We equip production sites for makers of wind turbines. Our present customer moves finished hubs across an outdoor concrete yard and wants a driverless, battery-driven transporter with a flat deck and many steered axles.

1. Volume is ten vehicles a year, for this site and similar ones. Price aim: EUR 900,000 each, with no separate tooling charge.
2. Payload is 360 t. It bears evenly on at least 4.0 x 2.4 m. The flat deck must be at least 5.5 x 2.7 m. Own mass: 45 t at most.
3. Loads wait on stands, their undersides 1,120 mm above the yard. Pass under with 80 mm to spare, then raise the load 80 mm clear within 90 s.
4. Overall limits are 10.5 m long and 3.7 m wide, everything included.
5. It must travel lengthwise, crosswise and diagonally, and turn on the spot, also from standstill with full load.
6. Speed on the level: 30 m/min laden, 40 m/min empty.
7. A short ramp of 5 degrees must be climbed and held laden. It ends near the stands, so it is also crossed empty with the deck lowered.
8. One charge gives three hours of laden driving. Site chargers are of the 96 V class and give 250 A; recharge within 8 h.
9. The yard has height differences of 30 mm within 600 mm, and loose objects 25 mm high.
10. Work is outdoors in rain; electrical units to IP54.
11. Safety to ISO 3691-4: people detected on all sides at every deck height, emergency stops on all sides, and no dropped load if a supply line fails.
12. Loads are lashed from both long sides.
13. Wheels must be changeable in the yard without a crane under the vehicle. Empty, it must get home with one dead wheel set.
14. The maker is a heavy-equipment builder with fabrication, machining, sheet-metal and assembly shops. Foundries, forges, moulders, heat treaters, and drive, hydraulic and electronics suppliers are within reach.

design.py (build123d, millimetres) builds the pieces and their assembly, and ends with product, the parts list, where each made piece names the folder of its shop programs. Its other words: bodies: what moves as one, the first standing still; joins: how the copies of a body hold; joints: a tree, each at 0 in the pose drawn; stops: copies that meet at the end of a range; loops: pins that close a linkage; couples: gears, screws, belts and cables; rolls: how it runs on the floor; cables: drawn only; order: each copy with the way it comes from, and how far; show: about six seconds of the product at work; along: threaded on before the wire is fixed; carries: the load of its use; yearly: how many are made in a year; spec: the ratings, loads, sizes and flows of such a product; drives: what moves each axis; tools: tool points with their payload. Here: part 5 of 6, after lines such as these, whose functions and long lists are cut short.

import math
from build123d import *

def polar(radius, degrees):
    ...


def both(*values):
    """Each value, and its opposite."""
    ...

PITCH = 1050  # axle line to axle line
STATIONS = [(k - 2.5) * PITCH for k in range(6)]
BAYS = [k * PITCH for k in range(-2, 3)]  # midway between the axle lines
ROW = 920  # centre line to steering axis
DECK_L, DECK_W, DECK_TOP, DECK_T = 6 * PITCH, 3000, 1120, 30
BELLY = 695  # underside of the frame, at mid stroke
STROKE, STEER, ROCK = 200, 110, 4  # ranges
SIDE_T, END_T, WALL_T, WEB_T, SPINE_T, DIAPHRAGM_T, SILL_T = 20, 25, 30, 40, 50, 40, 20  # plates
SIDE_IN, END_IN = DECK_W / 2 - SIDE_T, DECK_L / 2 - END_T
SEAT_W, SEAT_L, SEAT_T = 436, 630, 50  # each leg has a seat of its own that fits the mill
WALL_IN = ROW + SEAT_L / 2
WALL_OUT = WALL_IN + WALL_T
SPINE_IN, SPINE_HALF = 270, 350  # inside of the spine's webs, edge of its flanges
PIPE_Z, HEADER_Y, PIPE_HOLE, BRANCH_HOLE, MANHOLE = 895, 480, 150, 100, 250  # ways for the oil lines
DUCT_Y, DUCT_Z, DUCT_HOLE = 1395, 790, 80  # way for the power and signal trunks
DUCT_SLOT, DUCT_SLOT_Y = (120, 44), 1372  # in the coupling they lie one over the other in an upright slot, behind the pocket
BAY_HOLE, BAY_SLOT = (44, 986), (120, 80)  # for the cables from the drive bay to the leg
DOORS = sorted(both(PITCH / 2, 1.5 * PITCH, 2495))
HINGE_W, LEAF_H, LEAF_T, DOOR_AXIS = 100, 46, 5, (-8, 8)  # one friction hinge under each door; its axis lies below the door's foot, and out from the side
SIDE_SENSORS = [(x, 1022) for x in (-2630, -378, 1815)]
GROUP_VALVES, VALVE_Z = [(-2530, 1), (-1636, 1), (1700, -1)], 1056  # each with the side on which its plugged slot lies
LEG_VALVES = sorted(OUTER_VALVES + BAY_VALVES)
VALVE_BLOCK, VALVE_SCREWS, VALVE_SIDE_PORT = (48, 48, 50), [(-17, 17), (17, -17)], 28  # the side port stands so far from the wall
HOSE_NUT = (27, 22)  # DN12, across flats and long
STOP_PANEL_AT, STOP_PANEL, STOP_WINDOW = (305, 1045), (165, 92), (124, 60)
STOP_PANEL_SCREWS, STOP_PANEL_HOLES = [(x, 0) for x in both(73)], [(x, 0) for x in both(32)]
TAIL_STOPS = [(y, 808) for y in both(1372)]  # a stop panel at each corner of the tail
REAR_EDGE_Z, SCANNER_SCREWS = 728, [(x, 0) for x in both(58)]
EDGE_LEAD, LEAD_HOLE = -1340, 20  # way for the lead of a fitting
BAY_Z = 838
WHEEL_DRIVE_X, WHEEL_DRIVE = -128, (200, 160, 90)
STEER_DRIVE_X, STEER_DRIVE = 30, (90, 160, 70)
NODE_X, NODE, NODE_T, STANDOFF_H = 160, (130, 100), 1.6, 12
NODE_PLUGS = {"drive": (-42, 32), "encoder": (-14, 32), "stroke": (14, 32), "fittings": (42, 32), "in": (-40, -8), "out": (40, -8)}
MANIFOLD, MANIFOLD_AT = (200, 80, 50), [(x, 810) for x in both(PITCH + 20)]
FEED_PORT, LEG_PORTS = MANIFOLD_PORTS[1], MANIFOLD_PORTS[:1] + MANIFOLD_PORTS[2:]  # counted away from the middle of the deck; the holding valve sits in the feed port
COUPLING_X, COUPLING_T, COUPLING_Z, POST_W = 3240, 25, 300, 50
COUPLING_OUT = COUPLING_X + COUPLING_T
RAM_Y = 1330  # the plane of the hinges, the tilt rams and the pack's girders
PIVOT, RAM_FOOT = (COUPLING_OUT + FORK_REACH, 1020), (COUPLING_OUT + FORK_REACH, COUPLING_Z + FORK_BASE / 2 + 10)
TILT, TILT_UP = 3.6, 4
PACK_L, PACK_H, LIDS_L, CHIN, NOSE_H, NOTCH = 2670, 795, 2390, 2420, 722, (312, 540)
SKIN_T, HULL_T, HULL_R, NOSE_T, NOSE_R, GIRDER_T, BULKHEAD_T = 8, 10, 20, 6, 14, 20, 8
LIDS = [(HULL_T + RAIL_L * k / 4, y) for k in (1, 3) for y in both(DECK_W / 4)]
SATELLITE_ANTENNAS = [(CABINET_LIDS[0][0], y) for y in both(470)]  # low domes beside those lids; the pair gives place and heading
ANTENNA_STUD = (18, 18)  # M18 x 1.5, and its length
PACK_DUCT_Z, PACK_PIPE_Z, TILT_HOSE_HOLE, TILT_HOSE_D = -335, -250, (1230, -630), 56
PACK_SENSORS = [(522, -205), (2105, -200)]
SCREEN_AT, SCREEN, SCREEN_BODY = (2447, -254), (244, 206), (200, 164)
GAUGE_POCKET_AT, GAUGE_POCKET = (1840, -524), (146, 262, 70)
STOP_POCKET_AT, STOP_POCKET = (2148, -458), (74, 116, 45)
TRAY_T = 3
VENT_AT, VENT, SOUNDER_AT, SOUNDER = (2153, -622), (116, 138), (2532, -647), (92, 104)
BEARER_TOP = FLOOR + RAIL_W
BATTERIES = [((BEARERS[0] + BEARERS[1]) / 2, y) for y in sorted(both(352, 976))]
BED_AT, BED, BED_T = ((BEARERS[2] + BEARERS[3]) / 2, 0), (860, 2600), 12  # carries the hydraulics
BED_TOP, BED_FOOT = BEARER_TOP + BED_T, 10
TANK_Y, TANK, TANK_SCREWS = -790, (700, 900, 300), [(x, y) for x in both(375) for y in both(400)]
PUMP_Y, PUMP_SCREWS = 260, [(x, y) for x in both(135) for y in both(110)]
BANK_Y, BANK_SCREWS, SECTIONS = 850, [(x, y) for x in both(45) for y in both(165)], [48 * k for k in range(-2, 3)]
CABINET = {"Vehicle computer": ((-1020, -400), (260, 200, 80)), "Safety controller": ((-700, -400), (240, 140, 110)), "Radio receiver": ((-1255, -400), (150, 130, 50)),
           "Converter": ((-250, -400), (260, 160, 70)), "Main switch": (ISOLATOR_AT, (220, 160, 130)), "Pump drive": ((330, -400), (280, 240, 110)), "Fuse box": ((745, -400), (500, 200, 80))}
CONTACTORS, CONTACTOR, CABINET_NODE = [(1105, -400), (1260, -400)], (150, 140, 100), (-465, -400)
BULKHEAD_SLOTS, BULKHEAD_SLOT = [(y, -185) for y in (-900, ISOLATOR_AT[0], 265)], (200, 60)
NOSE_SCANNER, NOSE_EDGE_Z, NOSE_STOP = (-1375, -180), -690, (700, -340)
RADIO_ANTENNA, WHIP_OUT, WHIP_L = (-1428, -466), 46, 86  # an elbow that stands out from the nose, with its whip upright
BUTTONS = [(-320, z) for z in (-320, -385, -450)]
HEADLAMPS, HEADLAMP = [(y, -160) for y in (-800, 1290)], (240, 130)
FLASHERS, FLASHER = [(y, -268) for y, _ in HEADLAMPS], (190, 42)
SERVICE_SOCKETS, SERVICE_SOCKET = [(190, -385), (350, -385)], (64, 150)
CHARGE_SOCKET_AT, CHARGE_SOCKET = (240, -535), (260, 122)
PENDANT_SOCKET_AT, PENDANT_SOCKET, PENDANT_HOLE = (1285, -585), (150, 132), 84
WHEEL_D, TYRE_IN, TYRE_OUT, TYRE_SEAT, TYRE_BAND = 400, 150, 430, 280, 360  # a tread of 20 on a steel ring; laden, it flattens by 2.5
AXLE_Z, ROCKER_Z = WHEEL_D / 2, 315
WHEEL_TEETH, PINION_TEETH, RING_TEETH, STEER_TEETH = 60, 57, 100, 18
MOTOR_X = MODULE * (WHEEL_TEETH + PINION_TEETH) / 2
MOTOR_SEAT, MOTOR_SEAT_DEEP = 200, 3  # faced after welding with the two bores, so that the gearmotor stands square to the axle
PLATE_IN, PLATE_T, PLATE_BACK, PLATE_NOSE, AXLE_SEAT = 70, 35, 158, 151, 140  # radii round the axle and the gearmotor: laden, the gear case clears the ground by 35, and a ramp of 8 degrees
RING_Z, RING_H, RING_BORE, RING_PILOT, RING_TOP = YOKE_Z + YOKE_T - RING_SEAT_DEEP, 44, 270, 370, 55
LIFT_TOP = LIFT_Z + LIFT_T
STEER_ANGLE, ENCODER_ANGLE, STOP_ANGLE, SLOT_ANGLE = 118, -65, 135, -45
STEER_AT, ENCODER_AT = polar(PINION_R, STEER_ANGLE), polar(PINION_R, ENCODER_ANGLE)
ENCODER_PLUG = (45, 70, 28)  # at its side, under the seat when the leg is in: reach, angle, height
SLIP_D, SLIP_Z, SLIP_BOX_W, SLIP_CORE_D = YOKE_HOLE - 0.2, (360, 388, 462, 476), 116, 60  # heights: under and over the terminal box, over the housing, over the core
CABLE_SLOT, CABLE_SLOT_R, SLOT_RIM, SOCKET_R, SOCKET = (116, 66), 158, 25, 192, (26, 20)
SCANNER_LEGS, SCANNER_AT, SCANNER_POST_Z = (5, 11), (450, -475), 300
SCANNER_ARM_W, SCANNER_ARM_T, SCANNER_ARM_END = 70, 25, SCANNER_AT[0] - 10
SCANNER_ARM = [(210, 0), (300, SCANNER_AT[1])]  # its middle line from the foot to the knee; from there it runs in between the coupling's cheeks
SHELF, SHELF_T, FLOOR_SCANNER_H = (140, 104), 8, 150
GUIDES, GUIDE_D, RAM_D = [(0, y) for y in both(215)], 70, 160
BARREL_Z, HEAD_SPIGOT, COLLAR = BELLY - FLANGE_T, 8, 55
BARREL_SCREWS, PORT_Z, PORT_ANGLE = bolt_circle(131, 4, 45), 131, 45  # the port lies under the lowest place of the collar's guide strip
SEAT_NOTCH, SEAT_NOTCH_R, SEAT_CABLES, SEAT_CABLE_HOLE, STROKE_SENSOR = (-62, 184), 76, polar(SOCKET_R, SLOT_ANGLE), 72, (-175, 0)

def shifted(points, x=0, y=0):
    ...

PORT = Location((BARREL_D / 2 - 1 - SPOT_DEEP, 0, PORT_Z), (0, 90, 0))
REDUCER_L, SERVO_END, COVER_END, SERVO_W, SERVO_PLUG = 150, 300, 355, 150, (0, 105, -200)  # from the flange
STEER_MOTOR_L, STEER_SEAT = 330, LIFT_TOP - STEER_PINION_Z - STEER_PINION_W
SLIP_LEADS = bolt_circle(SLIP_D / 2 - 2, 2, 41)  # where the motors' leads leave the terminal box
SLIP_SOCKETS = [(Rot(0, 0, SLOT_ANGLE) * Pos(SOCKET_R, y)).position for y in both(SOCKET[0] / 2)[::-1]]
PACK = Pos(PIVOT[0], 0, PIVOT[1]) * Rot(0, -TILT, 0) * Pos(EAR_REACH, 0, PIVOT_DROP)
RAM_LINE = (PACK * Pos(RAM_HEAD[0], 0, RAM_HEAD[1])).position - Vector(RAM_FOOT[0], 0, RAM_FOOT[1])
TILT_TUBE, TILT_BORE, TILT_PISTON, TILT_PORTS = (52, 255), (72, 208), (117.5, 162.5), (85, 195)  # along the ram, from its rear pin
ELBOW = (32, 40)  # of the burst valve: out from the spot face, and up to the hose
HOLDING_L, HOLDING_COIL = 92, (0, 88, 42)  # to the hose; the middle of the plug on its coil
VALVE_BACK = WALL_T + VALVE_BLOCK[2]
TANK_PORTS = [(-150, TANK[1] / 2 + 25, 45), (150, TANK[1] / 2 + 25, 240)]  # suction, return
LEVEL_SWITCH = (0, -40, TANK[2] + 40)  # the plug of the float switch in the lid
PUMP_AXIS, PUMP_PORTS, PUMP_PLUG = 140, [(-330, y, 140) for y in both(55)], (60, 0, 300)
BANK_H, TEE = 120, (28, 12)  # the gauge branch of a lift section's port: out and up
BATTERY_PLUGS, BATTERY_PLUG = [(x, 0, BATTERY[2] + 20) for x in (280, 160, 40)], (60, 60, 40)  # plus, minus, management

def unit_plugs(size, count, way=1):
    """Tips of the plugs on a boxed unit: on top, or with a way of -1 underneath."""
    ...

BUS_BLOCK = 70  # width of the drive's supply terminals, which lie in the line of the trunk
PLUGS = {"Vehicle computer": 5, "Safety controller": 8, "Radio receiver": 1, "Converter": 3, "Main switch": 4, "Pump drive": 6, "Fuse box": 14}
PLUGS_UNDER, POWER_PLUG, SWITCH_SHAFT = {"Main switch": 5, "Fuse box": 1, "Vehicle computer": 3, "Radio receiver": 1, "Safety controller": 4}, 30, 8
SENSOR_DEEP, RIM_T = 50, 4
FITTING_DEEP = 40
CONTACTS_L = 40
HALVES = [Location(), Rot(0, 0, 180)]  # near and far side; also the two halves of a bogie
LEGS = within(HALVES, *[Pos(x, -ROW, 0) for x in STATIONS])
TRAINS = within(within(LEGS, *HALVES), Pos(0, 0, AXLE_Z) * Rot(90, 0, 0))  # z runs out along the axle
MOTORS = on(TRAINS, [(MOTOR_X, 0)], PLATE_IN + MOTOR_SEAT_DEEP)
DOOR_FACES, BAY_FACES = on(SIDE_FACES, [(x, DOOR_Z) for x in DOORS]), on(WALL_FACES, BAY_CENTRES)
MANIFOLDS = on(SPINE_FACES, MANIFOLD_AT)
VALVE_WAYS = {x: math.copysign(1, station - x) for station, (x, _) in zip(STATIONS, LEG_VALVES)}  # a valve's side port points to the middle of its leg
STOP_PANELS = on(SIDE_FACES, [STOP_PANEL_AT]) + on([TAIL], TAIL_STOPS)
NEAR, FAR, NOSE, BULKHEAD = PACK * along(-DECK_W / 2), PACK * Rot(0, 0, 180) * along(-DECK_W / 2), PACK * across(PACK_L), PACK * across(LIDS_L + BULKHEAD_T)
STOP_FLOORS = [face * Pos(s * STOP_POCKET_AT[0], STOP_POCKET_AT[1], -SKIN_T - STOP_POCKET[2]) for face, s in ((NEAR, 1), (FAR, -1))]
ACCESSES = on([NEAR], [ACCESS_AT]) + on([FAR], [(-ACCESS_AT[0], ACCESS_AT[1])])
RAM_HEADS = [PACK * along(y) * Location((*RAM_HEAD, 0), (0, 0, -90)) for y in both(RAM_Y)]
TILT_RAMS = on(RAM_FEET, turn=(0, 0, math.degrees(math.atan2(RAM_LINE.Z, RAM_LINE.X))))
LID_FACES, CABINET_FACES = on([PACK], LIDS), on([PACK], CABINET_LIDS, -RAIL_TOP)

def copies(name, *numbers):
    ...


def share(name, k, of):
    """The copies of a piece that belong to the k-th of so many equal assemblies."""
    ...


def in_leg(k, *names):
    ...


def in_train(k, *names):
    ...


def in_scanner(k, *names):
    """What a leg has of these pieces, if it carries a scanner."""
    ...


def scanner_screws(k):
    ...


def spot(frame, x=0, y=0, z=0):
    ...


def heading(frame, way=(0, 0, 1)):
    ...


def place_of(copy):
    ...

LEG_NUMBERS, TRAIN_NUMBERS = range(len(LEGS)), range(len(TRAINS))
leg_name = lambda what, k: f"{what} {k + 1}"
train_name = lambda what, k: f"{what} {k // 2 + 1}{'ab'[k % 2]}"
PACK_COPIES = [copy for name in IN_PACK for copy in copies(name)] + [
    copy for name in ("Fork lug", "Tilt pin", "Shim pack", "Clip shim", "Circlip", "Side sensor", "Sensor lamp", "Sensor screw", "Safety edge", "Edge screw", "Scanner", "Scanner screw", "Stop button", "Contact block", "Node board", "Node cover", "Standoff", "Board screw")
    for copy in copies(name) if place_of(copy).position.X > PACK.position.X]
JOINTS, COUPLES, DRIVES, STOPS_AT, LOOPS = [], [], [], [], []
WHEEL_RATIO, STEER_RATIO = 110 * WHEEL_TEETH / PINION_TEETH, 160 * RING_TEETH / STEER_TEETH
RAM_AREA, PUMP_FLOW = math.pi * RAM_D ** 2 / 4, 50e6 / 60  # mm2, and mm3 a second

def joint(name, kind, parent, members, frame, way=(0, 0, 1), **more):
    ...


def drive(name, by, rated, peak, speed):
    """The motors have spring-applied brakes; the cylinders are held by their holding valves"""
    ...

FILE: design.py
# A standing bogie takes 14 to 20 kNm to turn, at a friction of 0.6 to 0.8: its wheels give 18.3 at their peak, the steering motor 5.6.
# Braking, a leg takes 46 kN at the floor: 35 MPa on its guide strips at mid stroke, and 76 fully out. A burst valve shuts at 83 mm/s; a step of 10 at full speed asks 64.
# A group stands on the holding valve in its manifold, so a feed hose may fail and nothing sinks. If a leg's hose fails, that ram and its two mates each pass 200 l/min laden,
# and over 100 from 45 bar on: their burst valves shut. With a scanner's leg held in, the vehicle only creeps.
for k, leg in enumerate(LEGS):
    lift, steer, rock = (leg_name(what, k) for what in ("lift", "steer", "rock"))
    joint(lift, "slide", "frame", in_leg(k, "Lift plate", "Ram", "Collar strip", "Ram screw", "Guide rod", "Guide screw", "Slip core", "Arm seal", "Inner race", "Inner race screw", "Steering motor", "Steering motor screw", "Encoder", "Encoder screw")
          + in_scanner(k, "Scanner arm", "Scanner arm screw", "Scanner post", "Scanner shelf", "Floor scanner") + scanner_screws(k),
          leg * Pos(0, 0, BELLY), (0, 0, -1), range=both(STROKE / 2))
    joint(steer, "hinge", lift, in_leg(k, "Yoke plate", "Yoke lug", "Outer race", "Outer race screw", "Stop block", "Slip housing", "Slip ring screw", "Rocker pin", "Grease nipple", "Keeper", "Keeper screw"),
          leg * Pos(0, 0, RING_Z + RING_H / 2), range=both(STEER))
    joint(rock, "hinge", steer, in_leg(k, "Drive plate", "Carrier lug", "Rocker bush", "Axle", "Gear guard", "Guard cover", "Back guard", "Back cover", "Guard screw", "Guard nipple",
                                       "Wheel motor", "Motor cover", "Wheel motor screw", "Inner cone", "Outer cone", "Axle nut"),
          leg * Pos(0, 0, ROCKER_Z), (1, 0, 0), range=both(ROCK), holds_by="load", after={lift: -STROKE / 2})
    drive(lift, in_leg(k, "Barrel", "Ram"), 17 * RAM_AREA, 25 * RAM_AREA, PUMP_FLOW / len(LEGS) / RAM_AREA)  # at 170 and 250 bar; it only pushes, and three legs share a valve
    drive(steer, in_leg(k, "Steering motor", "Steering shaft"), 0.88 * 2.39 * STEER_RATIO, 0.88 * 7.16 * STEER_RATIO, 6 * 3000 / STEER_RATIO)
    STOPS_AT += [{"joint": lift, "at": at, "between": in_leg(k, "Ram", other)} for at, other in zip(both(STROKE / 2), ("Barrel head", "Gland"))]
    STOPS_AT += [{"joint": rock, "at": at, "between": in_leg(k, "Carrier lug")[:1] + in_leg(k, "Yoke plate")} for at in both(ROCK)]
    for what, at in (("Steering", STEER_AT), ("Encoder", ENCODER_AT)):
        pinion = leg_name(what.lower() + " pinion", k)
        joint(pinion, "hinge", lift, in_leg(k, what + " pinion", what + " shaft", what + " clip"), leg * Pos(*at, LIFT_TOP))
        COUPLES.append({"follows": pinion, "drive": steer, "ratio": -RING_TEETH / STEER_TEETH, "between": in_leg(k, what + " pinion", "Outer race")})
for k, train in enumerate(TRAINS):
    wheel, pinion, rock = train_name("wheel", k), train_name("pinion", k), leg_name("rock", k // 2)
    way = (0, 0, math.copysign(1, heading(train)[1]))  # every wheel counts forward alike
    joint(wheel, "hinge", rock, in_train(k, "Hub", "Tyre band", "Tyre", "Wheel gear", "Gear screw", "Hub seal", "Inner cup", "Outer cup", "Hub cap", "Cap O-ring", "Hub nipple", "Cap screw"), train * Pos(0, 0, (TYRE_IN + TYRE_OUT) / 2), way)
    joint(pinion, "hinge", rock, in_train(k, "Wheel pinion", "Wheel motor shaft", "Pinion clip"), MOTORS[k], way)
    COUPLES.append({"follows": pinion, "drive": wheel, "ratio": -WHEEL_TEETH / PINION_TEETH, "between": in_train(k, "Wheel pinion", "Wheel gear")})
    drive(wheel, in_train(k, "Wheel motor", "Wheel motor shaft"), 0.91 * 23.9 * WHEEL_RATIO, 0.91 * 60 * WHEEL_RATIO, 6 * 4400 / WHEEL_RATIO)
JOINTS.append({"name": "tilt", "type": "hinge", "on": "frame", "moves": "pack", "at": [PIVOT[0], 0, PIVOT[1]], "axis": [0, -1, 0], "range": [-TILT, TILT_UP]})
TILT_LEVER = (PIVOT[1] - RAM_FOOT[1]) * RAM_LINE.X / RAM_LINE.length / 1000
drive("tilt", ["Tilt barrel-1", "Tilt rod-1"], 2 * 14 * math.pi * 40 ** 2 * TILT_LEVER, 2 * 18 * math.pi * 40 ** 2 * TILT_LEVER, 1)  # at 140 and 180 bar; one ram is named for the pair
for k, ram in enumerate(TILT_RAMS):
    joint(leg_name("tilt barrel", k), "hinge", "frame", copies("Tilt barrel", k), ram, range=[-6, 6])
    joint(leg_name("tilt rod", k), "slide", leg_name("tilt barrel", k), copies("Tilt rod", k), ram * Pos(TILT_TUBE[1], 0, 0), (1, 0, 0), range=[-45, 45])
    LOOPS.append({"between": [leg_name("tilt rod", k), "pack"], "at": spot(RAM_HEADS[k]), "axis": [0, 1, 0]})
for k, face in enumerate(DOOR_FACES):
    door, latches, of = leg_name("door", k), [train_name("latch", 2 * k + n) for n in (0, 1)], lambda *names: in_leg(k, *names)
    joint(door, "hinge", "frame", of("Door", "Hinge leaf", "Leaf screw"), face * Pos(0, *DOOR_AXIS), (1, 0, 0), range=[0, 180], holds_by=of("Hinge leaf", "Hinge bracket"), after={latch: 90 for latch in latches})
    STOPS_AT += [{"joint": door, "at": 0, "between": of("Door") + copies("Side plate", k // 6)}, {"joint": door, "at": 180, "between": of("Hinge leaf", "Hinge bracket")}]
    for latch, wing, cam in zip(latches, of("Latch"), of("Latch cam")):
        joint(latch, "hinge", door, [wing, cam], place_of(wing), holds_by=[cam, *of("Door")])  # it turns as a whole, against the friction of its nut


# ---------------------------------------------------------------- joins
# MAG welds: fillets of 0.4 times the thinner plate on both sides, 12 at most; the bevels of barrel and stop block are filled.
# Yokes and carriers fit the mill: they are stress-relieved after welding, and their seats, bores and thrust faces are cut after that.
# Frame and pack go on no machine. Leg seats, fork lugs and ears are finished first, and welded in jigs: the seats level, the lugs and ears of one axis on one mandrel
# Threads that lie near a seam, or whose pattern spans several pieces, are made afterwards with a magnetic drill.
# Every cut edge that a hand can reach is broken by 0.5 with a hand grinder before painting; this is not drawn
def welds(first, second):
    return [[a, b, "weld"] for a in first for b in second]


def paired(first, second, how):
    return [[a, b, how] for a, b in zip(copies(first), copies(second))]


JOINS = welds(copies("Spine web"), copies("Spine flange") + copies("Diaphragm")) + welds(copies("Tail plate") + copies("Head plate"), copies("Spine web") + copies("Inner wall") + copies("Side plate") + copies("Deck plate"))
JOINS += welds(copies("Deck plate"), copies("Spine flange", 1) + copies("Side plate") + copies("Inner wall") + copies("Cross web") + copies("Lashing lug") + copies("Lashing rib") + copies("Coupling cap"))
for side in (0, 1):
    JOINS += welds(share("Cross web", side, 2), copies("Spine web", side) + copies("Inner wall", side))
    JOINS += welds(copies("Inner wall", side), copies("Side sill", side) + share("Pocket", side, 2) + share("Lashing rib", side, 2)) + welds(copies("Side sill", side), copies("Side plate", side))
    JOINS += welds(copies("Cheek rim", side), copies("Outer cheek", side)) + welds(copies("Recess floor", side), copies("Recess back", side)) + welds(copies("Near side", 0) if side == 0 else copies("Far side"), copies("Stop pocket", side) + copies("Nose cleat", side) + copies("Access rim", side))
    JOINS += [[rib, pocket, "weld"] for rib, pocket in zip(share("Lashing rib", side, 2), share("Pocket", side, 2)[1:])]
    JOINS += [[seal, *copies("Side plate", side), "glue"] for seal in share("Door seal", side, 2)]
    JOINS += welds(copies("Scanner post", side), copies("Scanner arm", side) + copies("Scanner shelf", side)) + welds(copies("Access panel", side), share("Access stud", side, 2))
for k, seat in enumerate(copies("Leg seat")):
    JOINS += welds([seat] + copies("Spine flange", 0), share("Cross web", k, 12))
JOINS += welds(copies("Coupling cheek") + copies("Outer cheek") + copies("Recess back"), copies("Head plate")) + paired("Outer cheek", "Side sill", "weld") + paired("Outer cheek", "Coupling post", "weld")
JOINS += welds(copies("Coupling plate"), copies("Coupling cheek") + copies("Recess back") + copies("Coupling post") + copies("Coupling cap") + copies("Fork lug")[:8])
JOINS += welds(copies("Pack rear"), copies("Pack floor") + copies("Girder") + copies("Near side") + copies("Far side") + copies("Pack ear") + copies("Fork lug")[8:] + copies("Cross rail", 0))
JOINS += welds(copies("Pack floor"), copies("Girder") + copies("Near side") + copies("Far side") + copies("Bearer") + copies("Bulkhead")) + welds(copies("Girder"), copies("Bulkhead") + copies("Cross rail"))
JOINS += welds(copies("Bed plate"), copies("Bearer", 2, 3)) + welds(copies("Near side"), copies("Near rail") + copies("Gauge pocket")) + welds(copies("Far side"), copies("Far rail"))
JOINS += welds(copies("Ear gusset"), copies("Cross rail", 0)) + welds(copies("Cross rail"), copies("Near rail") + copies("Far rail")) + welds(copies("Centre rail", 0), copies("Cross rail", 0, 1)) + welds(copies("Centre rail", 1), copies("Cross rail", 1, 2))
for k in LEG_NUMBERS:
    JOINS += welds(in_leg(k, "Drive plate"), in_leg(k, "Carrier lug")) + welds(in_leg(k, "Yoke plate"), in_leg(k, "Yoke lug", "Stop block"))
    JOINS += [[a, b, "press"] for a in in_leg(k, "Axle") for b in in_leg(k, "Drive plate")] + [[a, b, "press"] for a in in_leg(k, "Leg seat") for b in in_leg(k, "Guide sleeve")]
JOINS += paired("Barrel", "Barrel head", "weld") + paired("Gear guard", "Guard cover", "weld") + paired("Back guard", "Back cover", "weld") + paired("Hatch seal", "Hatch", "glue") + paired("Arm seal", "Slip core", "glue")
JOINS += [[hatch, web, "rests"] for k, hatch in enumerate(copies("Hatch")) for web in share("Cross web", k, 12)]
# Axles and wheel gears are shrunk on hot, not pressed
for pair in (("Rocker bush", "Carrier lug"), ("Tyre band", "Hub"), ("Wheel gear", "Hub"), ("Hub seal", "Hub"), ("Inner cup", "Hub"), ("Outer cup", "Hub"), ("Ear bush", "Pack ear"), ("Valve lever", "Group valve"), ("Bay lever", "Bay valve")):
    JOINS += paired(*pair, "press")
for pair in (("Circlip", "Tilt pin"), ("Encoder clip", "Encoder shaft"), ("Steering clip", "Steering shaft"), ("Pinion clip", "Wheel motor shaft"), ("Gland strip", "Gland"), ("Collar strip", "Ram")):
    JOINS += paired(*pair, "snap")
# Rubber seals and grommets are sprung into their grooves and holes by hand
for pair in (("Rod seal", "Gland"), ("Gland O-ring", "Gland"), ("Back-up ring", "Gland"), ("Cap O-ring", "Hub cap"), ("Seat grommet", "Leg seat"), ("Arm seal", "Lift plate")):
    JOINS += paired(*pair, "press")
for name, plates in (("Web grommet", copies("Cross web") + copies("Diaphragm")), ("Branch grommet", copies("Spine web")), ("Wall grommet", copies("Inner wall")), ("Bay grommet", copies("Inner wall")),
                     *[(name, copies("Side plate")) for name in ("Stem grommet", "Slot plug")],
                     *[(name, ["Head plate-1", "Coupling plate-1"]) for name in ("Pipe grommet", "Duct grommet")], ("Cabinet grommet", ["Bulkhead-1"]),
                     *[(name, ["Pack rear-1"]) for name in ("Hose grommet", "Pack pipe grommet", "Pack duct grommet")]):
    JOINS += [[grommet, plate, "press"] for k, plate in enumerate(plates) for grommet in share(name, k, len(plates))]


# ---------------------------------------------------------------- order of assembly
OUT, BACK, UP = (0, 0, 1), (0, 0, -1), (0, 1, 0)  # in a copy's own coordinates; UP for plates that stand


def put(which, way=OUT, travel=80):
    """Steps for these copies, or for all of a piece; those that come from the same side go in together."""
    sides = {}
    for copy in copies(which) if isinstance(which, str) else which:
        sides.setdefault(tuple(heading(place_of(copy), way)), []).append(copy)
    return [{"put": members, "from": list(side), "travel": travel} for side, members in sides.items()]


def put_along(which, *moves):
    return [{"put": [copy], "path": [[v * math.hypot(*m) for v in heading(place_of(copy), Vector(m).normalized())] for m in moves]} for copy in which]

def put_unit(parts, way=OUT, travel=80):
    return [{"put": parts, "from": heading(place_of(parts[0]), way), "travel": travel}]


def put_group(name, frame, way, travel):
    return [{"put": ["@" + name], "from": heading(frame, way), "travel": travel}]


def wind_in(which):
    """A soft strip is wound on where it lies."""
    return [{"put": [copy], "in_place": "wound"} for copy in which]


def first(*members):
    return [{"put": list(members)}]


def group(name, *runs):
    return [{"group": name, "steps": [step for run in runs for step in run]}]


def wheel_steps(k):
    of = lambda *names: in_train(k, *names)
    return (group(train_name("guard", k), first(*of("Gear guard")), put(of("Guard cover")), put(of("Guard nipple"))) + group(train_name("back guard", k), first(*of("Back guard")), put(of("Back cover")))
            + group(train_name("cap", k), first(*of("Hub cap")), put(of("Cap O-ring"), BACK, 20), put(of("Hub nipple")))
            + group(train_name("wheel", k), first(*of("Hub")), put_unit(of("Tyre band", "Tyre"), OUT, 300), put(of("Wheel gear"), BACK), put(of("Gear screw")), put_unit(of("Inner cup", "Inner cone"), BACK), put(of("Hub seal"), BACK)))


def train_steps(k):
    """All of this is done, and undone, with the wheel in place."""
    of = lambda *names: in_train(k, *names)
    return (put(of("Wheel pinion"), (1, 0, 0), 320) + put_unit(of("Wheel motor", "Motor cover", "Wheel motor shaft"), BACK, 520) + put(of("Wheel motor screw")) + put(of("Pinion clip"), OUT, 20)
            + put_group(train_name("guard", k), TRAINS[k], (1, 0, 0), 480) + put(of("Guard screw")[2:]))


def hub_steps(k):
    of = lambda *names: in_train(k, *names)
    return (put_group(train_name("wheel", k), TRAINS[k], OUT, 320) + put_unit(of("Outer cup", "Outer cone"), BACK, 100) + put(of("Axle nut")) + put_group(train_name("cap", k), TRAINS[k], OUT, 80) + put(of("Cap screw"))
            + put_group(train_name("back guard", k), TRAINS[k], (-1, 0, 0), 200) + put(of("Guard screw")[:2]))


def scanner_steps(k):
    of, name = lambda *names: in_scanner(k, *names), leg_name("scanner", k)
    return (group(name, first(*of("Scanner arm")), put(of("Scanner post"), (0, -1, 0)), put(of("Scanner shelf"), BACK), put(of("Floor scanner")), put(scanner_screws(k)))
            + put_group(name, LEGS[k], (1, 0, 0), 350) + put(of("Scanner arm screw")))


def bogie_steps(k):
    of, name, leg = lambda *names: in_leg(k, *names), lambda what: leg_name(what, k), LEGS[k]
    return (wheel_steps(2 * k) + wheel_steps(2 * k + 1)
            + group(name("yoke"), first(*of("Yoke plate")), put(of("Yoke lug"), (0, -1, 0)), put(of("Stop block")))
            + group(name("barrel"), first(*of("Barrel")), put(of("Barrel head")), put(of("Bleed screw")))
            + group(name("cylinder"), first(*of("Gland")), put(of("Rod seal"), OUT, 140), put(of("Wiper"), BACK, 30), put(of("Back-up ring"), OUT, 60), put(of("Gland O-ring"), OUT, 60), put(of("Gland strip"), OUT, 100),
                    put(of("Ram"), OUT, 300), put(of("Collar strip"), OUT, 40), put_group(name("barrel"), leg, OUT, 300), put(of("Barrel clamp"), BACK, 200))
            + group(name("steering gear"), first(*of("Steering motor", "Steering shaft")), put(of("Steering pinion")), put(of("Steering clip"), OUT, 20))
            + group(name("leg"), first(*of("Lift plate")), put_unit(of("Encoder", "Encoder shaft"), BACK, 100), put(of("Encoder screw")), put(of("Encoder pinion"), BACK), put(of("Encoder clip"), BACK), put(of("Guide rod")), put(of("Guide screw")),
                    put_group(name("cylinder"), leg, OUT, 450), put(of("Ram screw")))
            + group(name("bogie"), first(*of("Drive plate")[:1]), put(of("Carrier lug"), UP, 300), put(of("Drive plate")[1:]), put(of("Rocker bush")), put(of("Axle"), OUT, 520),
                    put_group(name("yoke"), leg, OUT, 200), put(of("Rocker pin"), OUT, 450), put(of("Keeper"), (1, 0, 0), 200), put(of("Keeper screw")), put(of("Grease nipple")),
                    hub_steps(2 * k), hub_steps(2 * k + 1), train_steps(2 * k), train_steps(2 * k + 1),
                    put_unit(of("Outer race", "Inner race")), put(of("Outer race screw")), put_unit(of("Slip housing", "Slip core"), OUT, 160), put(of("Slip ring screw")), wind_in(of("Arm seal")),
                    put_group(name("leg"), leg, OUT, 120), put(of("Inner race screw")), put_group(name("steering gear"), leg, OUT, 120), put(of("Steering motor screw")), scanner_steps(k) if k in SCANNER_LEGS else []))


on_frame = lambda name: [copy for copy in copies(name) if copy not in PACK_COPIES]
on_pack = lambda name: [copy for copy in copies(name) if copy in PACK_COPIES]


def sensor_steps(which):
    return [step for pair in zip(which("Side sensor"), which("Sensor lamp")) for step in put_unit(list(pair))] + put(which("Sensor screw"))


def node_steps(which):
    return put(which("Standoff"), OUT, 260) + put(which("Node board"), OUT, 260) + put(which("Board screw"), OUT, 260) + put(which("Node cover"), OUT, 260)


FRAME_STEPS = (first("Spine flange-1") + put("Spine web", UP, 320) + put("Diaphragm", UP, 320) + put(copies("Spine flange", 1)) + put("Cross web", (-1, 0, 0), 300) + put("Leg seat", BACK) + put("Inner wall") + put("Side sill", BACK)
               + put("Pocket", (0, -1, 0), 230) + put("Lashing rib", UP, 250) + put("Tail plate") + put("Head plate") + put("Side plate") + put("Deck plate") + put("Lashing lug", (-1, 0, 0), 160)
               + put("Coupling cheek", (1, 0, 0), 250) + put("Outer cheek", (0, -1, 0)) + put("Recess back", (1, 0, 0)) + put("Recess floor", (1, 0, 0))
               + put(copies("Cheek rim", 0)) + put(copies("Cheek rim", 1), BACK) + put("Coupling cap") + put("Coupling plate") + put("Coupling post") + put(on_frame("Fork lug"), (1, 0, 0)))
NOSE_STEPS = group("nose", first("Nose panel-1"), *[put_unit(list(pair)) for kind in ("Service", "Charging", "Pendant") for pair in zip(copies(kind + " socket"), copies(kind + " flap"))],
                   *[put(name) for name in ("Headlamp", "Flasher", "Fitting screw", "Start button", "Isolator handle", "Satellite antenna", "Radio antenna", "Antenna nut")],
                   put(copies("Stop button")[-1:]), put(on_pack("Contact block")[len(STOP_FLOORS):], BACK, 60), put("Isolator nut"), *[put(on_pack(name)) for name in ("Scanner", "Scanner screw", "Safety edge", "Edge screw")])
COVER_STEPS = [step for k in range(len(LIDS)) for step in group(leg_name("lid", k), first(*copies("Lid", k)), *[put(share(name, k, len(LIDS))) for name in ("Lid handle", "Handle screw", "Handle nut")])]
COVER_STEPS += [step for k in range(len(ACCESSES)) for step in group(leg_name("access panel", k), first(*copies("Access panel", k)), put(share("Access stud", k, len(ACCESSES))))]
PACK_STEPS = group("pack", first("Pack floor-1"), put("Pack rear", (-1, 0, 0), 100), put("Girder", UP, 700), put("Bearer", (0, -1, 0), 600), put("Bed plate", OUT, 600), put("Bulkhead", UP, 800),
                   put("Near side"), put("Far side", BACK), put_along(copies("Gauge pocket"), (0, 0, -5), (0, 700, 0)), put_along(copies("Stop pocket"), (0, 0, -5), (0, 600, 0)), put("Nose cleat", UP, 700), put_along(copies("Access rim"), (0, 0, -60), (0, 700, 0)),
                   put("Near rail", OUT, 150), put("Far rail", OUT, 150), put("Cross rail", OUT, 150), put("Centre rail", OUT, 150), put("Ear gusset", (1, 0, 0), 100), put("Pack ear", (1, 0, 0)), put(on_pack("Fork lug"), (1, 0, 0), 400), put("Ear bush"), *[put(name, BACK, 30) for name in ("Hose grommet", "Pack pipe grommet", "Pack duct grommet", "Cabinet grommet")],
                   put("Pressure gauge", OUT, 100), put_along(copies("Gauge nut"), (0, 0, 25), (0, -600, 0)), put("Level gauge", OUT, 100), put("Level screw", OUT, 100), put_along(copies("Level nut"), (0, 0, 25), (0, -600, 0)),
                   put(on_pack("Stop button")[:len(STOP_FLOORS)]), put_along(on_pack("Contact block")[:len(STOP_FLOORS)], (0, 0, -40), (0, 600, 0)), sensor_steps(on_pack), put_unit(["Screen frame-1", "Screen glass-1"]), put("Vent"), put("Sounder"), put("Side screw"),
                   *[put_group(leg_name("access panel", k), face, OUT, 80) for k, face in enumerate(ACCESSES)], put("Access screw"), put("Static strap"), put("Strap screw"),
                   *[put_unit(list(pair)) for pair in zip(copies("Hoist swivel"), copies("Hoist ring"))], put_along(copies("Hoist nut"), (0, 0, 100), (0, -200, 0)),
                   put("Battery", OUT, 750), put("Battery screw", OUT, 750), *[put(name, OUT, 750) for name in ("Oil tank", "Pump set", "Valve bank", "Bed screw")],
                   node_steps(on_pack), *[put(name, OUT, 300) for name in (*CABINET, "Contactor", "Cabinet screw")], put_group("nose", NOSE, OUT, 300), put("Nose screw"), put("Lid gasket"), put("Cabinet gasket"), put("Lid spacer"),
                   *[put_group(leg_name("lid", k), face, OUT, 80) for k, face in enumerate(LID_FACES)], put("Cabinet lid"), put("Lid screw"))
ORDER = FRAME_STEPS + put("Guide sleeve", BACK, 200) + put(copies("Sleeve wiper")[::2], BACK, 20) + put(copies("Sleeve wiper")[1::2], OUT, 20)
ORDER += [step for k, (_, y) in enumerate(GUIDES) for step in put_along(copies("Sleeve nipple")[k::2], (0, 0, 15), (0, -y / 2, 0), (-340, 0, 0))]
ORDER += [step for name in ("Web", "Branch", "Wall", "Bay", "Pipe", "Duct", "Stem") for step in put(name + " grommet", OUT, 60)] + put("Slot plug")
ORDER += [{"put": [valve], "path": [[-400 * v for v in heading(place_of(valve))], [0, 0, 120]]} for valve in copies("Group valve") + copies("Bay valve")]  # down through the hatch, and out through the wall
ORDER += [{"put": [screw], "path": [[200 * v for v in heading(place_of(screw))], [0, 0, 120]]} for screw in copies("Valve screw")]
ORDER += put("Valve lever") + put_along(copies("Bay lever"), (0, 0, 20), (0, -160, 0), (0, 0, 200))
for k, leg in enumerate(LEGS):
    ORDER += bogie_steps(k) + put_group(leg_name("bogie", k), leg, BACK, 420)
ORDER += put("Barrel screw", OUT, 400) + put("Stroke sensor", OUT, 440) + put("Seat grommet", OUT, 440) + put_along(copies("Burst valve"), (0, 0, 20), (-360, 0, 0))
for k, leg in enumerate(LEGS):
    ORDER += group(leg_name("hatch", k), first(*copies("Hatch", k)), wind_in(copies("Hatch seal", k))) + put_group(leg_name("hatch", k), leg, OUT, 80)
for k, block in enumerate(MANIFOLDS):
    ORDER += group(leg_name("manifold", k), first(*copies("Manifold", k)), *[put(share(name, k, len(MANIFOLDS))) for name in ("Holding valve", "Hose fitting", "Port plug", "Pressure sensor")])
    ORDER.append({"put": ["@" + leg_name("manifold", k)], "path": [[60 * v for v in heading(block)], [0, 0, -200]]})
ORDER += put("Manifold screw")
ORDER += put("Wheel drive", OUT, 260) + put("Steering drive", OUT, 260) + node_steps(on_frame) + put("Drive screw", OUT, 260) + sensor_steps(on_frame)
for k, panel in enumerate(STOP_PANELS):
    ORDER += group(leg_name("stop panel", k), first(*copies("Stop panel", k)), put(copies("Stop button", k) + copies("Reset button", k)), put(copies("Contact block", k, k + len(STOP_PANELS)), BACK, 60))
    ORDER += put_group(leg_name("stop panel", k), panel, OUT, 80)
ORDER += put("Stop panel screw") + put(on_frame("Safety edge")) + put(on_frame("Edge screw")) + wind_in(copies("Door seal"))
for k, door in enumerate(DOOR_FACES):
    ORDER += group(leg_name("door", k), first(*copies("Door", k)), *[put(share(name, k, len(DOOR_FACES)), way) for name, way in (("Latch", OUT), ("Latch cam", BACK))],
                   put_unit(in_leg(k, "Hinge leaf", "Hinge bracket")), put(in_leg(k, "Leaf screw")))
    ORDER.append({"put": ["@" + leg_name("door", k)], "path": [[0, 0, -25], [100 * v for v in heading(door)]]})
ORDER += put("Bracket screw") + NOSE_STEPS + COVER_STEPS + PACK_STEPS + put_group("pack", Location(), (1, 0, 0), 300)
for k, ram in enumerate(TILT_RAMS):
    ORDER.append({"put": copies("Tilt barrel", k) + copies("Tilt rod", k), "path": [[-90 * v for v in heading(ram, UP)], [0, 0, -200]]})
ORDER += put(copies("Shim pack")[:4], UP, 120) + put(copies("Shim pack")[4:8], (0, -1, 0), 120) + put(copies("Shim pack")[8:], UP, 80) + put("Tilt pin", BACK, 130) + put("Clip shim", OUT, 20) + put("Circlip", OUT, 20)


# ---------------------------------------------------------------- cables and hoses
# Ties hold them every 300, and every lead ends in a keyed plug; neither is drawn
POWER, SIGNAL, HOSE, BEND = "orange rubber", "grey rubber", "black rubber", 3.1  # bends of 3.1 diameters
LEG_HOSE_BEND = 90  # compact hose SAE 100R19, DN12, 280 bar
CABLES = []


def rounded(points, radius):
    """Points and headings along a line whose corners are rounded."""
    points = [Vector(p) for p in points]
    points = [p for p, before in zip(points, [None] + points) if before is None or (p - before).length > 1]
    ways = [(b - a).normalized() for a, b in zip(points, points[1:])]
    marks = [(points[0], ways[0])]
    for corner, before, after in zip(points[1:], ways, ways[1:]):
        reach = radius * math.tan(math.radians(before.get_angle(after)) / 2)
        marks += [(corner - before * reach, before), (corner + after * reach, after)] if reach > 0.5 else []
    marks.append((points[-1], ways[-1]))
    return [m for m, last in zip(marks, [None] + marks) if last is None or (m[0] - last[0]).dot(m[1]) > 1]


def cable(d, finish, *runs, bend=None):
    """Each run is a body, a frame and its corners; from one run to the next the cable hangs free."""
    through = [[body, spot(frame, *at), heading(frame, way)] for body, frame, points in runs for at, way in rounded(points, bend or BEND * d)]
    CABLES.append({"d": d, "finish": finish, "through": through})


def arch(a, b, z):
    """From one upright plug to another."""
    return [a, (a[0], a[1], z), (b[0], b[1], z), b]


BAY_WALL, SLOT_X, LANES = ROW - WALL_OUT, BAY_HOLE[0], (200, 176)  # about a leg: face of the wall, its slot, and two lanes beside the cross web
HOSE_LANE = 140
NODE_FACE = STANDOFF_H + NODE_T + 2
TRUNKS, BUS, GUARD_LINE = (DUCT_Y - 21, DUCT_Y + 7), (DUCT_Y + 25, DUCT_Z - 20), DUCT_Z - 27  # where plus, minus, the signal trunk and the scanners' leads lie in the duct


def bay_plugs(x, size, count):
    return [(x + a, BAY_WALL - deep, BAY_Z + up) for a, up, deep in unit_plugs(size, count)]


def from_node(x, plug, y, wall=BAY_WALL):
    """Out of one of a node board's sockets, as far as y."""
    a, up = NODE_PLUGS[plug]
    return [(x + NODE_X + a, wall - NODE_FACE, BAY_Z + up), (x + NODE_X + a, y, BAY_Z + up)]


def to_slot(start, x, z):
    """Up to the height of a hole, and along to it."""
    return [*start, (*start[-1][:2], z)] + ([(x, start[-1][1], z)] if abs(x - start[-1][0]) > 34 else [])


for k, leg in enumerate(LEGS):
    lift, steer, rock = (leg_name(what, k) for what in ("lift", "steer", "rock"))
    station = STATIONS[k % 6]
    door = DOORS[k % 6] - station
    wheel_plugs, steer_plugs = bay_plugs(door + WHEEL_DRIVE_X, WHEEL_DRIVE, 4), bay_plugs(door + STEER_DRIVE_X, STEER_DRIVE, 2)
    # Each wheel motor: from its drive, in a loop that gives the stroke, to the slip ring's socket; and from the slip ring's housing to the motor
    for n, (half, lane, socket) in enumerate(zip(HALVES, LANES, SLIP_SOCKETS)):
        (x, y, _), high = wheel_plugs[n], 1010 - 24 * n
        to_wall = [wheel_plugs[n], (x, y, high)] + [(-24, y, high)] * (x < -110) + [(SLOT_X + 24 + 18 * n, wall, high) for wall in (BAY_WALL, -262)]
        cable(22, POWER, ("frame", leg, to_wall + [(lane, lane - 350, high), (lane, 180, high), (lane, 180, 775), (lane, 40, 775), (lane, 40, 850)]),
              (lift, leg, [(socket.X, socket.Y, 850), (socket.X, socket.Y, LIFT_TOP + SOCKET[1])]))
        (x, y), z, plug = SLIP_LEADS[0], sum(SLIP_Z[:2]) / 2, (MOTOR_X - 32, -SERVO_PLUG[2] - PLATE_IN - MOTOR_SEAT_DEEP, AXLE_Z + SERVO_PLUG[1] - 13)
        cable(22, POWER, (steer, leg * half, [(x, y, z), (x + 8, y + 8, z)]), (rock, leg * half, [(x + 36, y + 36, z - 6), (x + 72, plug[1], z - 20), plug]))
    cable(10, POWER,
          ("frame", leg, to_slot([steer_plugs[1]], SLOT_X - 14, 966) + [(SLOT_X - 14, -280, 966), (-200, -280, 966), (-200, -40, 966), (-200, -40, 790), (-200, 50, 790), (-200, 50, 860)]),
          (lift, leg, [(*STEER_AT, LIFT_TOP + STEER_MOTOR_L + 10), (*STEER_AT, LIFT_TOP + STEER_MOTOR_L)]))
    beside, (plug,) = polar(SOCKET_R + 22, SLOT_ANGLE), shifted([polar(*ENCODER_PLUG[:2])], *ENCODER_AT)
    cable(6, SIGNAL,
          ("frame", leg, to_slot(from_node(door, "encoder", -435), SLOT_X + 12, 960) + [(SLOT_X + 12, -295, 960), (130, -295, 960), (130, -295, 770), (130, -250, 770), (130, -250, 850)]),
          (lift, leg, [(*beside, 850), (*beside, LIFT_TOP + ENCODER_PLUG[2]), (*plug, LIFT_TOP + ENCODER_PLUG[2])]))
    cable(5, SIGNAL, ("frame", leg, to_slot(from_node(door, "stroke", -445), SLOT_X - 2, 956) + [(SLOT_X - 2, -295, 956), (STROKE_SENSOR[0], -295, 956), (*STROKE_SENSOR, 956), (*STROKE_SENSOR, BELLY + SEAT_T + 30)]))
    cable(8, POWER, ("frame", leg, arch(wheel_plugs[3], steer_plugs[0], 948)))
    cable(6, SIGNAL, ("frame", leg, from_node(door, "drive", -428)[:1] + arch(from_node(door, "drive", -428)[1], wheel_plugs[2], 962)))

    # Two DN12 hoses, one on each side of the barrel: from the group's manifold to the leg's ball valve, and from there to the burst valve
    way, rank, valve = math.copysign(1, station), int(abs(station) // PITCH), LEG_VALVES[k % 6][0]
    port, high, lane = way * (MANIFOLD_AT[1][0] + LEG_PORTS[rank]) - station, (PIPE_Z, PIPE_Z + 15, PIPE_Z - 15)[rank], ROW - HEADER_Y - 25
    header = [(port, y, MANIFOLD_AT[0][1]) for y in (ROW - SPINE_IN - SPINE_T - MANIFOLD[2] - 40, lane)] + [(x, lane, high) for x in (port - math.copysign(150, port), -70)]
    elbow = polar(PORT.position.X + ELBOW[0], PORT_ANGLE)
    x, side, back, beside_wall = valve - station, VALVE_WAYS[valve], BAY_WALL + VALVE_BACK + HOSE_NUT[1], BAY_WALL + WALL_T + VALVE_SIDE_PORT
    from_port = {side: [(x + side * (VALVE_BLOCK[0] / 2 + HOSE_NUT[1]), beside_wall), (side * HOSE_LANE, beside_wall)], -side: [(x, back), (x, back + 50), (-side * HOSE_LANE, -90)]}
    level = lambda points: [(*p, VALVE_Z) for p in points]
    cable(20, HOSE, ("frame", leg, header + level([(-70, 260), (-70, 185), (-HOSE_LANE, 60), *from_port[-1][::-1]])), bend=LEG_HOSE_BEND)
    cable(20, HOSE, ("frame", leg, level([*from_port[1], (HOSE_LANE, -10), elbow]) + [(*elbow, BARREL_Z + PORT_Z + ELBOW[1])]), bend=LEG_HOSE_BEND)


def node_lead(x, plug="fittings"):
    """From the node board that is nearest to x along a side, out to the lane behind the doors."""
    return from_node(min(DOORS, key=lambda door: abs(door + NODE_X - x)), plug, -BUS[0] - 20, -WALL_OUT)


for side in HALVES:
    for first_door, next_door in zip(DOORS, DOORS[1:]):
        for y in TRUNKS:
            cable(27, POWER, ("frame", side, [(first_door + WHEEL_DRIVE_X + BUS_BLOCK / 2, -y, DUCT_Z), (next_door + WHEEL_DRIVE_X - BUS_BLOCK / 2, -y, DUCT_Z)]))
        a, b = from_node(first_door, "out", -BUS[0], -WALL_OUT), from_node(next_door, "in", -BUS[0], -WALL_OUT)
        cable(8, SIGNAL, ("frame", side, a[:1] + arch(a[1], b[1], BUS[1]) + b[:1]))
    for x, z, deep in [(*at, SENSOR_DEEP) for at in SIDE_SENSORS] + [(*at, CONTACTS_L) for at in shifted(STOP_PANEL_HOLES, *STOP_PANEL_AT)]:
        lead = from_node(min(DOORS, key=lambda door: abs(door - x)), "fittings", -1425, -WALL_OUT)
        cable(5, SIGNAL, ("frame", side, to_slot(lead, x, z) + [(x, deep - DECK_W / 2, z)]))
    for x, z in MANIFOLD_AT:
        lead, (tip, y), hole = node_lead(x), (x - MANIFOLD[0] / 2 - 60, -SPINE_IN - SPINE_T - MANIFOLD[2] / 2), math.copysign(PITCH, x)
        cable(5, SIGNAL, ("frame", side, to_slot(lead, hole, DUCT_Z + 25) + [(hole, -WALL_IN + 60, DUCT_Z + 25), (tip - 40, -WALL_IN + 200, z), (tip - 40, y, z), (tip, y, z)]))
for s, side, door in zip((-1, 1), HALVES, (DOORS[0], DOORS[-1])):
    for y, z in shifted(STOP_PANEL_HOLES, *TAIL_STOPS[0]):
        cable(5, SIGNAL, ("frame", side, to_slot(from_node(door, "fittings", -1425, -WALL_OUT), s * (END_IN - 150), z) + [(s * x, y, z) for x in (END_IN - 60, DECK_L / 2 - CONTACTS_L)]))
ends = [from_node(door, plug, -BUS[0], -WALL_OUT) for door, plug in ((DOORS[0], "in"), (DOORS[-1], "out"))]
crossing = lambda end, x: end + [(x, end[-1][1], DUCT_Z + 25), (x, -WALL_IN + 60, DUCT_Z + 25), (x, -HEADER_Y, PIPE_Z + 35), (x, -SPINE_IN, PIPE_Z + 35)]
cable(8, SIGNAL, ("frame", HALVES[0], crossing(ends[0], BAYS[0])), ("frame", HALVES[1], crossing(ends[1], BAYS[-1])[::-1]))  # closes the ring of the signal trunk at the tail

# In the power pack
CABINET_X, FRONT_LANE, SIDE_LANE = LIDS_L + BULKHEAD_T, 2590, RAM_Y + GIRDER_T / 2 + 10
PLUG = {name: [(CABINET_X + deep, y + a, z + up) for a, up, deep in unit_plugs(size, PLUGS[name])] for name, ((y, z), size) in CABINET.items()}
COMPUTER, SAFETY, CONVERTER, PUMP_DRIVE, FUSES = (PLUG[name] for name in ("Vehicle computer", "Safety controller", "Converter", "Pump drive", "Fuse box"))
UNDER = {name: [(CABINET_X + deep, y + a, z + up) for a, up, deep in unit_plugs(CABINET[name][1], count, -1)] for name, count in PLUGS_UNDER.items() for y, z in CABINET[name][:1]}
POLES, POLES_IN = ([[(CABINET_X + deep, y + a, z + up) for a, up, deep in unit_plugs(CONTACTOR, count, way)] for y, z in CONTACTORS] for count, way in ((3, 1), (2, -1)))  # on top: out, coil, out


def in_pack(d, finish, points):
    cable(d, finish, ("pack", PACK, points))


def raised(plug, z, x):
    """Up from a plug, and forward into a lane."""
    return [plug, (*plug[:2], z), (x, plug[1], z)]


def cabinet_node(plug, z, x):
    y, up = shifted([NODE_PLUGS[plug]], *CABINET_NODE)[0]
    return [(CABINET_X + NODE_FACE, y, up), (x, y, up), (x, y, z)]


def across_hinge(d, finish, inside, y, z, drop, *onward, sag=24):
    """Out through the pack's rear, in a slack bow over the gap, and into the frame."""
    bow = [((COUPLING_OUT + spot(PACK, z=drop)[0]) / 2 - x, y, z - sag) for x in both(2)]
    cable(d, finish, ("pack", PACK, inside + [(HULL_T, y, drop)]), ("frame", Location(), bow), ("frame", Location(), [(COUPLING_X + 10, y, z), (END_IN, y, z)]), *onward)


def through_duct(d, finish, inside, out, up, *onward):
    """The same by way of the coupling's slot, so far out and up from its middle. The stiff trunks bow less, and slide in their grommets as the pack tilts."""
    y = math.copysign(DUCT_SLOT_Y + out, inside[-1][1])
    across_hinge(d, finish, inside + [(NOTCH[0], y, PACK_DUCT_Z + up)], y, DUCT_Z + up, PACK_DUCT_Z + up, *onward, sag=0 if d > 20 else 16)


# Batteries, main switch, contactors, fuse box: two leads a pole, one from each pair of batteries
for n, (x, _, z) in enumerate(BATTERY_PLUGS):
    x, z, half = x + BATTERIES[0][0], z + BEARER_TOP, BATTERY_PLUG[1] / 2
    for (_, a), (_, b) in list(zip(BATTERIES, BATTERIES[1:]))[::2 if n < 2 else 1]:
        in_pack(27 if n < 2 else 6, POWER if n < 2 else SIGNAL, [(x, a + half, z), (x, b - half, z)])
    if n < 2:
        for y, plug in ((BATTERIES[1][1] + half, PLUG["Main switch"][n]), (BATTERIES[2][1] - half, PLUG["Main switch"][3 - n])):
            in_pack(27, POWER, [(x, y, z), (x, plug[1], z), (*plug[:2], z), plug])
        in_pack(6, SIGNAL, raised(SAFETY[4], -275 - 8 * n, 2535) + raised(POLES[n][1], -275 - 8 * n, 2535)[::-1])
    else:
        in_pack(6, SIGNAL, [(x, BATTERIES[0][1] - half, z), (x, -1100, z), (x + 80, -1100, -150), (2200, -1100, -150), (2300, BULKHEAD_SLOTS[0][0], -185), (COMPUTER[4][0], BULKHEAD_SLOTS[0][0], -185), (*COMPUTER[4][:2], -260), COMPUTER[4]])
for n, (inlet, outlet) in enumerate(zip(POLES_IN[0] + POLES_IN[1], POLES[0][::2] + POLES[1][::2])):
    in_pack(27, POWER, arch(UNDER["Main switch"][3 - n], inlet, -560 - 30 * n))
    in_pack(27, POWER, arch(outlet, FUSES[11 - n], -210 + 30 * n))
in_pack(10, POWER, arch(UNDER["Main switch"][4], UNDER["Fuse box"][0], -535))
in_pack(10, POWER, raised(FUSES[12], -262, 2515) + raised(CONVERTER[2], -262, 2515)[::-1])
in_pack(6, SIGNAL, raised(FUSES[13], -250, 2535) + raised(SAFETY[7], -250, 2535)[::-1])
for s, side, feeds, ring_end in zip((-1, 1), HALVES, (FUSES[4:6], FUSES[7:5:-1]), (raised(SAFETY[5], -292, 2545), cabinet_node("out", -292, 2545))):
    door = DOORS[-1] if s < 0 else DOORS[0]
    for n, (plug, y) in enumerate(zip(feeds, TRUNKS)):
        lane, high, up = 2562, -150 + 30 * n, 34 * n
        through_duct(27, POWER, [plug, (*plug[:2], high), (lane, plug[1] + 70 * s, high), (lane, s * y, high), (2420, s * y, high), (2160, s * y, PACK_DUCT_Z + up)], 0, up,
                     ("frame", side, [(-s * (END_IN - back), -y, z) for back, z in ((160, DUCT_Z + up), (190, DUCT_Z + up), (330, DUCT_Z))] + [(door + WHEEL_DRIVE_X - s * BUS_BLOCK / 2, -y, DUCT_Z)]))
    lead = from_node(door, "out" if s < 0 else "in", -BUS[0], -WALL_OUT)
    through_duct(8, SIGNAL, ring_end + [(2545, s * BUS[0], -292), (2300, s * BUS[0], -292), (2200, s * BUS[0], PACK_DUCT_Z - 20)], 10, -22,
                 ("frame", side, [(lead[1][0] - s * 60, -BUS[0], BUS[1]), (*lead[1][:2], BUS[1]), *lead[::-1]]))


def scanner_lead(k):
    """Up out of the duct and through the bay's slot, in a loop that gives the stroke, and along the arm."""
    x, duct, (seat_x, seat_y), high = SLOT_X + 34, ROW - DUCT_Y, polar(SOCKET_R + 20, SLOT_ANGLE + 3), LIFT_TOP + SCANNER_ARM_T + 6
    return [("frame", LEGS[k], [(x + 60 * heading(LEGS[k], (1, 0, 0))[0], duct, GUARD_LINE), (x, duct, GUARD_LINE), (x, duct, 962), (x, -295, 962), (142, -295, 962), (142, -295, 770), (142, -250, 770), (142, -250, 850)]),
            (leg_name("lift", k), LEGS[k], [(seat_x, seat_y, 850), (seat_x, seat_y, high), (237, seat_y, high), (*SCANNER_ARM[1], high), (*SCANNER_AT, high), (*SCANNER_AT, SCANNER_POST_Z - SHELF_T)])]


# The floor scanners and the rear edge have leads of their own to the safety controller
EDGE_RUN = [(x - END_IN, y, z) for x, y, z in ((260, DUCT_Y - 10, GUARD_LINE), (200, DUCT_Y - 10, GUARD_LINE), (80, -EDGE_LEAD, REAR_EDGE_Z), (-END_T, -EDGE_LEAD, REAR_EDGE_Z))]
for y, out, onward in ((-DUCT_Y, 5, scanner_lead(SCANNER_LEGS[0])), (DUCT_Y, 5, scanner_lead(SCANNER_LEGS[1])), (DUCT_Y - 10, -5, [("frame", Location(), EDGE_RUN)])):
    drop = PACK_DUCT_Z + GUARD_LINE - DUCT_Z
    through_duct(6, SIGNAL, raised(SAFETY[6], -305, 2545) + [(2545, y, -305), (2300, y, -305), (2200, y, drop)], out, -32, ("frame", Location(), [(END_IN - back, y, GUARD_LINE) for back in (160, 190)]), *onward)
# Antennas: a coaxial lead each, down behind the nose and in under its receiver
for n, ((x, y), plug) in enumerate(zip(SATELLITE_ANTENNAS, UNDER["Vehicle computer"])):
    lane, low = FRONT_LANE + 20, -610 - 8 * n
    in_pack(5, HOSE, raised(plug, low, lane) + [(lane, y, low), (lane, y, -55), (x, y, -55), (x, y, -ANTENNA_STUD[1])])
in_pack(5, HOSE, raised(UNDER["Radio receiver"][0], low, lane) + [(lane, RADIO_ANTENNA[0], low), (lane, *RADIO_ANTENNA), (PACK_L - ANTENNA_STUD[1], *RADIO_ANTENNA)])

for n in (0, 1):
    in_pack(19, POWER, arch(FUSES[2 + n], PUMP_DRIVE[5 - n], -215 + 25 * n))
    (x, y, _), (pin, z) = FUSES[n], shifted([CHARGE_SOCKET_AT], 50 * n - 25)[0]
    in_pack(19, POWER, [FUSES[n], (x, y, -238), (2565, y - 70, -238), (2565, pin, z), (PACK_L - FITTING_DEEP, pin, z)])
for n in range(3):
    in_pack(19, POWER, arch(PUMP_DRIVE[n], (BED_AT[0] + PUMP_PLUG[0], PUMP_Y + 36 * (n - 1), BED_TOP + PUMP_PLUG[2]), BULKHEAD_SLOTS[2][1]))
for a, b, z in ((CONVERTER[0], SAFETY[3], -250), (CONVERTER[1], COMPUTER[3], -150), (PLUG["Radio receiver"][0], SAFETY[4], -275), (SAFETY[0], COMPUTER[4], -265), (PUMP_DRIVE[3], COMPUTER[2], -100)):
    in_pack(6, SIGNAL, arch(a, b, z))
in_pack(8, SIGNAL, cabinet_node("in", -265, 2520) + raised(SAFETY[5], -265, 2520)[::-1])
in_pack(10, SIGNAL, [COMPUTER[3], (*COMPUTER[3][:2], -175), (COMPUTER[3][0] - 70, COMPUTER[3][1] + 30, -175), (2200, COMPUTER[3][1] + 30, -145), (2200, BANK_Y, -145), (2200, BANK_Y, BED_TOP + 70), (BED_AT[0] + 145, BANK_Y, BED_TOP + 70)])
for start, places in ((raised(SAFETY[1], -110, FRONT_LANE), [(NOSE_STOP, NOSE_T + CONTACTS_L), (CHARGE_SOCKET_AT, FITTING_DEEP), (NOSE_SCANNER, 0), ((EDGE_LEAD, NOSE_EDGE_Z), 0), (PENDANT_SOCKET_AT, FITTING_DEEP)]),
                      (raised(COMPUTER[1], -95, FRONT_LANE), [(at, 0) for at in SERVICE_SOCKETS] + [(at, NOSE_T + CONTACTS_L) for at in BUTTONS] + [(at, FITTING_DEEP) for at in HEADLAMPS]),
                      (cabinet_node("fittings", -80, FRONT_LANE), [(at, 0) for at in FLASHERS])):
    for (y, z), deep in places:
        in_pack(6, SIGNAL, start + [(FRONT_LANE, y, start[-1][2]), (FRONT_LANE, y, z), (PACK_L - deep, y, z)])
for start, places in ((raised(SAFETY[2], -150, 2560), [(s, STOP_POCKET_AT, SKIN_T + STOP_POCKET[2] + TRAY_T + CONTACTS_L) for s in (-1, 1)]),
                      (raised(COMPUTER[0], -170, 2560), [(-1, SCREEN_AT, FITTING_DEEP)]),
                      (cabinet_node("encoder", -140, 2560), [(s, at, SENSOR_DEEP) for s in (-1, 1) for at in PACK_SENSORS]),
                      (cabinet_node("drive", -160, 2580), [(s, VENT_AT, FITTING_DEEP) for s in (-1, 1)]),
                      (cabinet_node("fittings", -130, 2580), [(-1, SOUNDER_AT, FITTING_DEEP)])):
    for s, (x, z), deep in places:
        lane, _, high = start[-1]
        in_pack(6, SIGNAL, start + [(lane, s * SIDE_LANE, high), (x, s * SIDE_LANE, high), (x, s * SIDE_LANE, z), (x, s * (DECK_W / 2 - deep), z)])

# Oil: tank, pump, valve bank; from there to the four groups, the tilt rams and the gauges
on_bed = lambda y, points: [(BED_AT[0] + p[0], y + p[1], BED_TOP + p[2]) for p in points]
(SUCTION, RETURN), (PUMP_IN, PUMP_OUT), BANK_END = on_bed(TANK_Y, TANK_PORTS), on_bed(PUMP_Y, PUMP_PORTS), on_bed(BANK_Y, [(x, -145, 70) for x in both(35)])
work_port = lambda x, section: on_bed(BANK_Y, [(x, SECTIONS[section], BANK_H + 20)])[0]
in_pack(35, HOSE, [SUCTION, (SUCTION[0], -220, SUCTION[2]), (PUMP_IN[0], 90, PUMP_IN[2]), PUMP_IN])
in_pack(20, HOSE, [PUMP_OUT, (PUMP_OUT[0], 560, PUMP_OUT[2]), (BANK_END[0][0], 560, BANK_END[0][2]), BANK_END[0]])
in_pack(25, HOSE, [BANK_END[1], (BANK_END[1][0], 560, BANK_END[1][2]), (2100, 560, RETURN[2]), (2100, -20, RETURN[2]), (RETURN[0], -200, RETURN[2]), RETURN])
(switch,), plug, (slot_y, slot_z) = on_bed(TANK_Y, [LEVEL_SWITCH]), UNDER["Vehicle computer"][2], BULKHEAD_SLOTS[0]
in_pack(6, SIGNAL, raised(plug, -540, 2520) + [(2520, switch[1], -540), (2520, switch[1], slot_z - 12), (*switch[:2], slot_z - 12), switch])
for n, (side, (x, z)) in enumerate((side, at) for side in HALVES for at in MANIFOLD_AT):
    s, port, feed = (-1, 1)[n // 2], work_port(-30, n), math.copysign(MANIFOLD_AT[1][0] + FEED_PORT, x)
    up, y, face = 20 * math.copysign(1, x * s), 14 * s, -SPINE_IN - SPINE_T - MANIFOLD[2]
    across_hinge(14, HOSE, [port, (*port[:2], PACK_PIPE_Z + up), (1375 - 25 * n, port[1], PACK_PIPE_Z + up), (1375 - 25 * n, y, PACK_PIPE_Z + up)], y, PIPE_Z + up, PACK_PIPE_Z + up,
                 ("frame", side, [(feed - s * 100, -14, PIPE_Z + up), (feed, -14, PIPE_Z + up), (feed, -200, PIPE_Z + 35), (feed, face - HOLDING_L - 65, PIPE_Z + 35), (feed, face - HOLDING_L - 65, z), (feed, face - HOLDING_L, z)]))
    plug, lane, coil, up = UNDER["Safety controller"][n], slot_y + 30 + 8 * n, z + HOLDING_COIL[1], math.copysign(34, up)  # the lead of the holding valve's coil runs beside the hose
    across_hinge(6, SIGNAL, raised(plug, -500 - 8 * n, 2528) + [(2528, lane, -500 - 8 * n), (2528, lane, slot_z + 6), (2250, lane, slot_z + 6), (2250, y, PACK_PIPE_Z + up)], y, PIPE_Z + up, PACK_PIPE_Z + up,
                 ("frame", side, [(feed - s * 100, -14, PIPE_Z + up), (feed - s * 20, -14, PIPE_Z + up), (feed - s * 20, -200, coil), (feed, -SPINE_IN, coil), (feed, face - HOLDING_COIL[2] + 14, coil)]))
for k, (s, ram) in enumerate(zip((-1, 1), TILT_RAMS)):
    for n, along_ram in enumerate(TILT_PORTS):
        port, y, z = work_port(30 - 60 * n, 4), s * (TILT_HOSE_HOLE[0] + 16 * n - 8), TILT_HOSE_HOLE[1]
        cable(12, HOSE, ("pack", PACK, [port, (*port[:2], -155), (1500, y, -155), (NOTCH[0] + 52, y, -155), (NOTCH[0] + 52, y, z), (NOTCH[0], y, z)]),
              (leg_name("tilt barrel", k), ram, [(along_ram + 40, 110, s * 40), (along_ram, 110, 0), (along_ram, 64, 0)]))
GAUGE_BACK = SKIN_T + GAUGE_POCKET[2] - DECK_W / 2
